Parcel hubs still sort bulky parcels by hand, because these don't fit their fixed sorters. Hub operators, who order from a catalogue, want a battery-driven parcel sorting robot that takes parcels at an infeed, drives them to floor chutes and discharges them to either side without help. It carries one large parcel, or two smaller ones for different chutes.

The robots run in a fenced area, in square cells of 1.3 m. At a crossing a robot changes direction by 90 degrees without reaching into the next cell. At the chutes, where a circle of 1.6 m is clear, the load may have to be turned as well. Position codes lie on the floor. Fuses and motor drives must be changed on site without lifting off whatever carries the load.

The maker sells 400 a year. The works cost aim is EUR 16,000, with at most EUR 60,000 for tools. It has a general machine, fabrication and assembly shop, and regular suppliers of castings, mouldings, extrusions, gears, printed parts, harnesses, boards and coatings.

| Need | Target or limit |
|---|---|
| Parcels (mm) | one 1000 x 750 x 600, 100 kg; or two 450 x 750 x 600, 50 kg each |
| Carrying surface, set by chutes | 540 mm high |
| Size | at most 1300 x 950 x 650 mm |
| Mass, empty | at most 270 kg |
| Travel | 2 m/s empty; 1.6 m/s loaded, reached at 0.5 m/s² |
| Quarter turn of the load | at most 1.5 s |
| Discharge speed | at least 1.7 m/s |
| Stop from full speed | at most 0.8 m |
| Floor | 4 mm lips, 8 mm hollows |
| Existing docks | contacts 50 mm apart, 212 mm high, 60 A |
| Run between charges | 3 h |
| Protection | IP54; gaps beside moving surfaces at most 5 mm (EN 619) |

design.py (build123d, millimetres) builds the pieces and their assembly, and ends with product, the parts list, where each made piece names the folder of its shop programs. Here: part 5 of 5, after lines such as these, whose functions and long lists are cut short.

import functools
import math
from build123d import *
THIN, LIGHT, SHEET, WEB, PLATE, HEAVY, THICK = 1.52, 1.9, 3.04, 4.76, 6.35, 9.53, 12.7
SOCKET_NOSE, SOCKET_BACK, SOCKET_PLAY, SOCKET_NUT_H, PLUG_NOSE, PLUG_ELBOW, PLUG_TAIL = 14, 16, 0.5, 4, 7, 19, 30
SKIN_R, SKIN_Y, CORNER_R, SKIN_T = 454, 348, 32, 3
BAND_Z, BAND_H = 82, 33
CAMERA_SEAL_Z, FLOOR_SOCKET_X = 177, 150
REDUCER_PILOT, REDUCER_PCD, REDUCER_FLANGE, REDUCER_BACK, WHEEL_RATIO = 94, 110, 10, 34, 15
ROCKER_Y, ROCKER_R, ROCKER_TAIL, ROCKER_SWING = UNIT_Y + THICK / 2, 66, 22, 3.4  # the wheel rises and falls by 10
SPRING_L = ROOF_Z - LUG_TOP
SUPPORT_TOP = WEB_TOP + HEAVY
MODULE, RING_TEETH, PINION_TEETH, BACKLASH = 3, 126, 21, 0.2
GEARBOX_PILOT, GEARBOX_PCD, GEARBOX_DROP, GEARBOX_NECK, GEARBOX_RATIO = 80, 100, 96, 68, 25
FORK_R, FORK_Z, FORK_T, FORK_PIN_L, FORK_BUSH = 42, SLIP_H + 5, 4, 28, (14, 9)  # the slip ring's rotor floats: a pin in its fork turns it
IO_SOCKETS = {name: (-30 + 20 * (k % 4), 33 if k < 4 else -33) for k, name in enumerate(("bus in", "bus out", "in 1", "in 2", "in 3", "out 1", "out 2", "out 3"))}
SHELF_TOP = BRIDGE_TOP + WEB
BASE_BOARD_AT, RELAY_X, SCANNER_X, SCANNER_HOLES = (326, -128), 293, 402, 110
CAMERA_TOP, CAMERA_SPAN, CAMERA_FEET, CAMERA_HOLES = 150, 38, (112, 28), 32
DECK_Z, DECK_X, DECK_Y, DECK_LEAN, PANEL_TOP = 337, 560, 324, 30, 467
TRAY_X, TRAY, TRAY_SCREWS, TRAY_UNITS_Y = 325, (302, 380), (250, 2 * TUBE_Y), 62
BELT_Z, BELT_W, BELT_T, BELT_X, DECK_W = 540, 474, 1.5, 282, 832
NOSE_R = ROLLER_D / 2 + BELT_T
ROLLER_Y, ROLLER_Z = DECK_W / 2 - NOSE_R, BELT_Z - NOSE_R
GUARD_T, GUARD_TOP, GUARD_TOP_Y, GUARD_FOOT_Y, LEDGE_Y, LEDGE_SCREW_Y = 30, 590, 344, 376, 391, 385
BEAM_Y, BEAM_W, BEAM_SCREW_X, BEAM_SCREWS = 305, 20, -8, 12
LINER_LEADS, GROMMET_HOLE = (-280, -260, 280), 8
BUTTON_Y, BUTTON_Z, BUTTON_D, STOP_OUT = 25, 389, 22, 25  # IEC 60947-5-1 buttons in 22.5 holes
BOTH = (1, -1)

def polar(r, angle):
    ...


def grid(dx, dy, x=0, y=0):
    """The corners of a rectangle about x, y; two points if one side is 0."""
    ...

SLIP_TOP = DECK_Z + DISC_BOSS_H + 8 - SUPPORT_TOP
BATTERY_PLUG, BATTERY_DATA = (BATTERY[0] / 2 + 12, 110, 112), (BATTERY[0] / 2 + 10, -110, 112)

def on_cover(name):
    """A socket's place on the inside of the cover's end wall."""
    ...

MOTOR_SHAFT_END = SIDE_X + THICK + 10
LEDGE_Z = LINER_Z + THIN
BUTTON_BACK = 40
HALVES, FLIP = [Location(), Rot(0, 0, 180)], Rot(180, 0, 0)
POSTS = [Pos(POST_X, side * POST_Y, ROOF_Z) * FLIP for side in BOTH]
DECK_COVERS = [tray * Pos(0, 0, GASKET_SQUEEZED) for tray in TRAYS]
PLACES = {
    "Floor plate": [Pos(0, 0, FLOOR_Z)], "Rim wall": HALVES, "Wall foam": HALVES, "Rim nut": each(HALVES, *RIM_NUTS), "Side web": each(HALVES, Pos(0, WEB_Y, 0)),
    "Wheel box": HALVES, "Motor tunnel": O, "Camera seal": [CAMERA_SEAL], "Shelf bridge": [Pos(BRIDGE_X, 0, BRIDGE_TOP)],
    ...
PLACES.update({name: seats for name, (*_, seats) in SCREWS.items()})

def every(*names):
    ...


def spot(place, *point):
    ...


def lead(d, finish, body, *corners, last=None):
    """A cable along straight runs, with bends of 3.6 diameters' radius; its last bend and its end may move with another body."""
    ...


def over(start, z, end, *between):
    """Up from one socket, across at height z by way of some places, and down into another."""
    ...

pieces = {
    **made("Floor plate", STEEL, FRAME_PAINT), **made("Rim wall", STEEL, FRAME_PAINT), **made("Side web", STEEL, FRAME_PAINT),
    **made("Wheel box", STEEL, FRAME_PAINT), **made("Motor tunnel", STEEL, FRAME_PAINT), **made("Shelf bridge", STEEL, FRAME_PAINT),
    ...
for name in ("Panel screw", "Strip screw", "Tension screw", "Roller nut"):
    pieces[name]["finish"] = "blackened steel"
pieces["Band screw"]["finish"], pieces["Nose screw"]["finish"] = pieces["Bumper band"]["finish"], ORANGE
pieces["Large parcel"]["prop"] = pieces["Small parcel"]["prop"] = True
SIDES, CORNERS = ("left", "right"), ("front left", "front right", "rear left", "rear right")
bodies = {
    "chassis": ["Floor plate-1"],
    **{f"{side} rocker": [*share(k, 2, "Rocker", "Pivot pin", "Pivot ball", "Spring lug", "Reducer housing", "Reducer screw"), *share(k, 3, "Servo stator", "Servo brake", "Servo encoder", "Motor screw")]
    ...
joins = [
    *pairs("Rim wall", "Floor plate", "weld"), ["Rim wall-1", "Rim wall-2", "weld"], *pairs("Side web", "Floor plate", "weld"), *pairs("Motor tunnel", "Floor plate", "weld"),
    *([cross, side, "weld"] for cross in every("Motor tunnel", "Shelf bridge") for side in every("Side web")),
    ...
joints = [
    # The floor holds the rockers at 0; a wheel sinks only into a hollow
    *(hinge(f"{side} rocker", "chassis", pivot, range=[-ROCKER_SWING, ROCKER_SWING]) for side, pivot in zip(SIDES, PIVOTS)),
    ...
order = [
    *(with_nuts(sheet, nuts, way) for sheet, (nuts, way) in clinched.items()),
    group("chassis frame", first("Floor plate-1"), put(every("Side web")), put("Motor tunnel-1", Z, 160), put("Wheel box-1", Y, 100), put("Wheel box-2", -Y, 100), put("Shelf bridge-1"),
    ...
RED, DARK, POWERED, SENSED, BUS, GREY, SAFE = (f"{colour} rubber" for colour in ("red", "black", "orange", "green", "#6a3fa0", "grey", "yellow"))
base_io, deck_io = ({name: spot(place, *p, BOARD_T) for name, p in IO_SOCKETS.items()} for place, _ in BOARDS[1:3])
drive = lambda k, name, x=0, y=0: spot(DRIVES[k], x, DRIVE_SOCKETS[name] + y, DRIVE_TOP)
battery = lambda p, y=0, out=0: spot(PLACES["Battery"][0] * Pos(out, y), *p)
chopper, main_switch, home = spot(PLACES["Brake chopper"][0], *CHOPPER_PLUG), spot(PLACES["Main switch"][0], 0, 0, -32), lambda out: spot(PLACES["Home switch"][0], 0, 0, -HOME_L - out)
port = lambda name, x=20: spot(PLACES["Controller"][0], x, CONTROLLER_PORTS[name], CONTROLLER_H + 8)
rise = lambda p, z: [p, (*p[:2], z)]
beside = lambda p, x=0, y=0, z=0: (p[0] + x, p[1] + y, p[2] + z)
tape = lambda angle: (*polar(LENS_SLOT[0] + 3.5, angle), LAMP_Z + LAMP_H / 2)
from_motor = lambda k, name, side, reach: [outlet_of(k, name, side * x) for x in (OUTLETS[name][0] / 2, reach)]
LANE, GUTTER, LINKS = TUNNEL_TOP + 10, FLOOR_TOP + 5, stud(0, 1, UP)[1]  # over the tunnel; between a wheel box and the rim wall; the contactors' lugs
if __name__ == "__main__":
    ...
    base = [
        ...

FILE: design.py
        # The camera's lead has a loop in the tunnel, so that it is plugged in below the floor
        (5, SENSED, *rise((0, 0, CAMERA_TOP + 8), CAMERA_SEAL_Z), (-35, 140, CAMERA_SEAL_Z), (45, 140, CAMERA_SEAL_Z), (45, 0, CAMERA_SEAL_Z), (105, 0, CAMERA_SEAL_Z), (110, 150, 195), (225, 165, 200),
         (225, 165, 282), *rise(port("camera"), 282)[::-1]),
        (4, GREY, (SCANNER_X, 0, SHELF_TOP + 30), (SCANNER_X - 22, 0, SHELF_TOP + 30), (SCANNER_X - 22, 20, 266), *rise(port("sensor"), 266)[::-1]),
        (3, GREY, main_switch, beside(main_switch, 15), (-398, -60, 190), (-396, -178, 190), (-180, -178, 205), battery(BATTERY_DATA, -4, 15), battery(BATTERY_DATA, -4)),
        (3, GREY, *over(base_io["out 1"], 209.5, tape(-42))), (3, GREY, *over(tape(-21), 205, tape(21), (386, -60), (386, 60))),
        (3, GREY, *rise(base_io["out 2"], 214), (300, -250, 216), (220, -328, GUTTER), (-220, -328, GUTTER), (*tape(222)[:2], 150), tape(222)),
        (3, GREY, *over(tape(201), 211, tape(159))),
    ]
    # Each wheel motor's own leads hang down through its well and bow forward to their plugs, which gives them slack for the rocker's swing
    to_wheels = []
    for k, side in enumerate(SIDES):
        for d, finish, name, plug in ((8, POWERED, "motor", "Motor plug"), (6, SENSED, "encoder", "Encoder plug")):
            end, (start, bend) = spot(PLACES[plug][k], PLUG_TAIL, 0, PLUG_ELBOW), from_motor(k, name, -BOTH[k], 45)
            to_wheels.append(lead(d, finish, "chassis", end, (*bend[:2], end[2]), bend, start, last=f"{side} rocker"))
    rotor = lambda x, y: (x, y, SUPPORT_TOP + SLIP_TOP)
    shaft = lambda z, out=0: (BELT_X - MOTOR_SHAFT_END - out, ROLLER_Y, ROLLER_Z + z)
    button = lambda side, back=0, y=0: (DECK_X - BUTTON_BACK - back, side * BUTTON_Y + y, BUTTON_Z)
    riser = DECK_X + BEAM_SCREW_X
    mouth = lambda name, out, p=(0, 0): [spot(DECK_COVERS[0] * on_cover(name), *p, SOCKET_NOSE + z) for z in (-PLUG_NOSE - 1, out)]
    pigtail = lambda name, out, p=(0, 0): [spot(DECK_COVERS[0] * on_cover(name), *p, -SOCKET_BACK - z) for z in (0, out)]
    loom = lambda k, out: mouth("guard", out, polar(4, 72 * k))
    to_cap = lambda k, out, y: [*loom(k, out), (riser, y, 424), (riser, y, 556)]
    deck = [
        # From the slip ring and the roller to the cover's sockets, and from there to the guard
        (7, DARK, *rise(rotor(5, 3), 425), (170, 190, 420), *mouth("supply", 55)[::-1]),
        (5, BUS, *rise(rotor(3, -8), 415), (170, -190, 420), *mouth("bus", 45)[::-1]), (5, SAFE, *rise(rotor(8.5, -4), 395), (150, -205, 410), *mouth("stop", 60)[::-1]),
        (5, POWERED, shaft(2, -90), shaft(2, 19), (-9.7, 335, 507), (-5, 325, 420), (120, 250, 440), (283, 215, 440), *mouth("motor", 20)[::-1]),
        (3.5, SENSED, shaft(-2.5, -90), shaft(-2.5, 14), (-4.7, 345, 502), (2, 325, 412), (120, 260, 420), *mouth("encoder", 105)[::-1]),
        (4, SAFE, *loom(0, 85), (505, -228, 415), (500, -90, BUTTON_Z), button(-1, 20), button(-1)), (4, GREY, *loom(1, 92), (513, -236, 420), (495, -90, 400), button(1, 24), button(1)),
        (3, GREY, *to_cap(3, 130, LINER_LEADS[0]), (riser, BEAM_W / 2 - BEAM_Y, 556)),
        (3, GREY, *loom(4, 99), (riser, -240, 415), (riser, LINER_LEADS[2], 424), (riser, LINER_LEADS[2], 556), (riser, BEAM_Y - BEAM_W / 2, 556)),
        (3, GREY, *to_cap(2, 112, LINER_LEADS[1]), (540, -235, 556), (540, -235, LEDGE_Z + 2)),
        # Under the cover
        (7, DARK, *pigtail("supply", 15), (TRAY_X, 40, 436), *rise(drive(3, "supply"), 436)[::-1]),
        (5, POWERED, *pigtail("motor", 15), (TRAY_X - 25, -30, 430), *rise(drive(3, "motor", -12), 430)[::-1]),
        (3.5, SENSED, *pigtail("encoder", 15), (TRAY_X + 25, -10, 440), *rise(drive(3, "encoder", 12), 440)[::-1]),
        (5, BUS, *pigtail("bus", 20), (TRAY_X - 55, 0, 400), *rise(deck_io["bus in"], 400)[::-1]),
        (5, BUS, *rise(deck_io["bus out"], 385), (TRAY_X - 12, 40, 428), *rise(drive(3, "bus", -12), 428)[::-1]),
        (4, SAFE, *pigtail("stop", 12, (6, 0)), (TRAY_X + 22, -85, 424), (TRAY_X + 22, -50, 424), *rise(drive(3, "stop", 12), 424)[::-1]),
        (3, SAFE, *pigtail("stop", 12, (3, 6)), *pigtail("guard", 12, (-4, 6))[::-1]),
        *((3, GREY, *pigtail("guard", 90, p), beside(pigtail("guard", 110, p)[1], z=-25), *rise(deck_io[name], 398 + 3.2 * (k % 2 * 2 - 1) * (1 + k // 2))[::-1])
          for k, (name, p) in enumerate(zip(list(IO_SOCKETS)[2:], grid(7, 4) + grid(0, 10)))),
    ]
    cables = [*(lead(d, finish, "chassis", *way) for d, finish, *way in base), *to_wheels,
              *(lead(d, finish, "turntable", *(spot(half, *p) for p in way)) for half in HALVES for d, finish, *way in deck)]

    BELT_TURN = math.degrees(1 / NOSE_R)
    product = {
        "name": "Twin-belt parcel sorting robot",
        "yearly": 400,
        "pieces": pieces,
        "bodies": bodies,
        "joins": joins,
        "joints": joints,
        "stops": [{"joint": f"{side} rocker", "at": way * ROCKER_SWING, "between": [f"Spring lug-{k + 1}", f"{stop}-{k + 1}"]}
                  for k, side in enumerate(SIDES) for way, stop in zip(BOTH, ("Limiter post", "Stop washer"))],
        "springs": [{"copy": f"Rocker spring-{k + 1}", "from": ["chassis", spot(POSTS[k], 0, 0, 0)], "to": [f"{side} rocker", spot(POSTS[k], 0, 0, SPRING_L)]} for k, side in enumerate(SIDES)],
        "loops": [{"between": ["slip ring", "turntable"], "type": "slot", "at": [FORK_R, 0, SUPPORT_TOP + FORK_Z + FORK_T / 2], "axis": [0, 0, 1], "along": [1, 0, 0]}],
        "couples": [
            *({"follows": f"{side} rotor", "drive": f"{side} wheel", "ratio": WHEEL_RATIO, "between": [f"Reducer sun-{k + 1}", f"Reducer output-{k + 1}"], "unit": True} for k, side in enumerate(SIDES)),
            {"follows": "pinion", "drive": "turntable", "ratio": -RING_TEETH / PINION_TEETH, "between": ["Pinion-1", "Slewing outer-1"]},
            {"follows": "turntable rotor", "drive": "pinion", "ratio": GEARBOX_RATIO, "between": ["Gearbox input-1", "Gearbox output-1"], "unit": True},
            *({"follows": f"idler {n}", "drive": f"belt {n}", "between": [f"Idler tube-{n}", f"Roller drum-{n}"], "belt": f"Belt-{n}"} for n in (1, 2)),
        ],
        "drives": [
            *({"joint": f"{side} wheel", "by": [f"Servo stator-{k + 1}", f"Servo rotor-{k + 1}"], "rated": 18, "peak": 54, "speed": 1200, "brake": True} for k, side in enumerate(SIDES)),
            {"joint": "turntable", "by": ["Servo stator-3", "Servo rotor-3"], "rated": 165, "peak": 400, "speed": 120, "brake": True},
            *({"joint": f"belt {n}", "by": [f"Roller stator-{n}", f"Roller drum-{n}"], "rated": 8, "peak": 20, "speed": 3300, "brake": False} for n in (1, 2)),
        ],
        "tools": [{"on": f"Belt-{k + 1}", "at": [way * BELT_X, 0, BELT_Z], "payload_kg": 50} for k, way in enumerate(BOTH)],
        "rolls": {"along": [1, 0, 0], "wheels": [*([f"{side} wheel", f"Tyre-{k + 1}"] for k, side in enumerate(SIDES)), *([f"{corner} castor", f"Castor wheel-{k + 1}"] for k, corner in enumerate(CORNERS))]},
        "carries": [{"on": every("Slider bed"), "newtons": 981}],
        "cables": cables,
        "order": order,
        "show": [
            {"move": {"roll": 700}, "seconds": 1.5},
            {"move": {"belt 1": 380 * BELT_TURN, "parcel 1": 380}, "seconds": 1},
            {"move": {"turntable": 90}, "seconds": 1.5},
            {"move": {"belt 2": -380 * BELT_TURN, "parcel 2": 380}, "seconds": 1},
            {"move": {"turntable": 180, "roll": 0}, "seconds": 1.5},
        ],
        # IP54: wheel boxes and tunnel shut the base's electrics off from the floor, the sealed hood from above, and covers with gaskets those of the deck; the units outside them are sealed ones
        "spec": {"size": [2 * (DECK_X + STOP_OUT), DECK_W, GUARD_TOP], "grams": 235000, "volts": 50.4, "run_hours": 3, "ip": 54,
                 "loads": [{"on": "Charge contact-1", "newtons": 200, "way": [1, 0, 0]}, {"on": "Stop knob-1", "newtons": 200, "way": [-1, 0, 0]},
                           {"on": "Bumper band-1", "newtons": 1000, "way": [-1, 0, 0], "at": [SKIN_R + SHEET, 0, BAND_Z + 3]},
                           {"on": "Guard liner-1", "newtons": 250, "way": [1, 0, 0], "at": [DECK_X - GUARD_T, 0, BELT_Z + 15]}, {"joint": "turntable", "newton_metres": 400}]},
    }
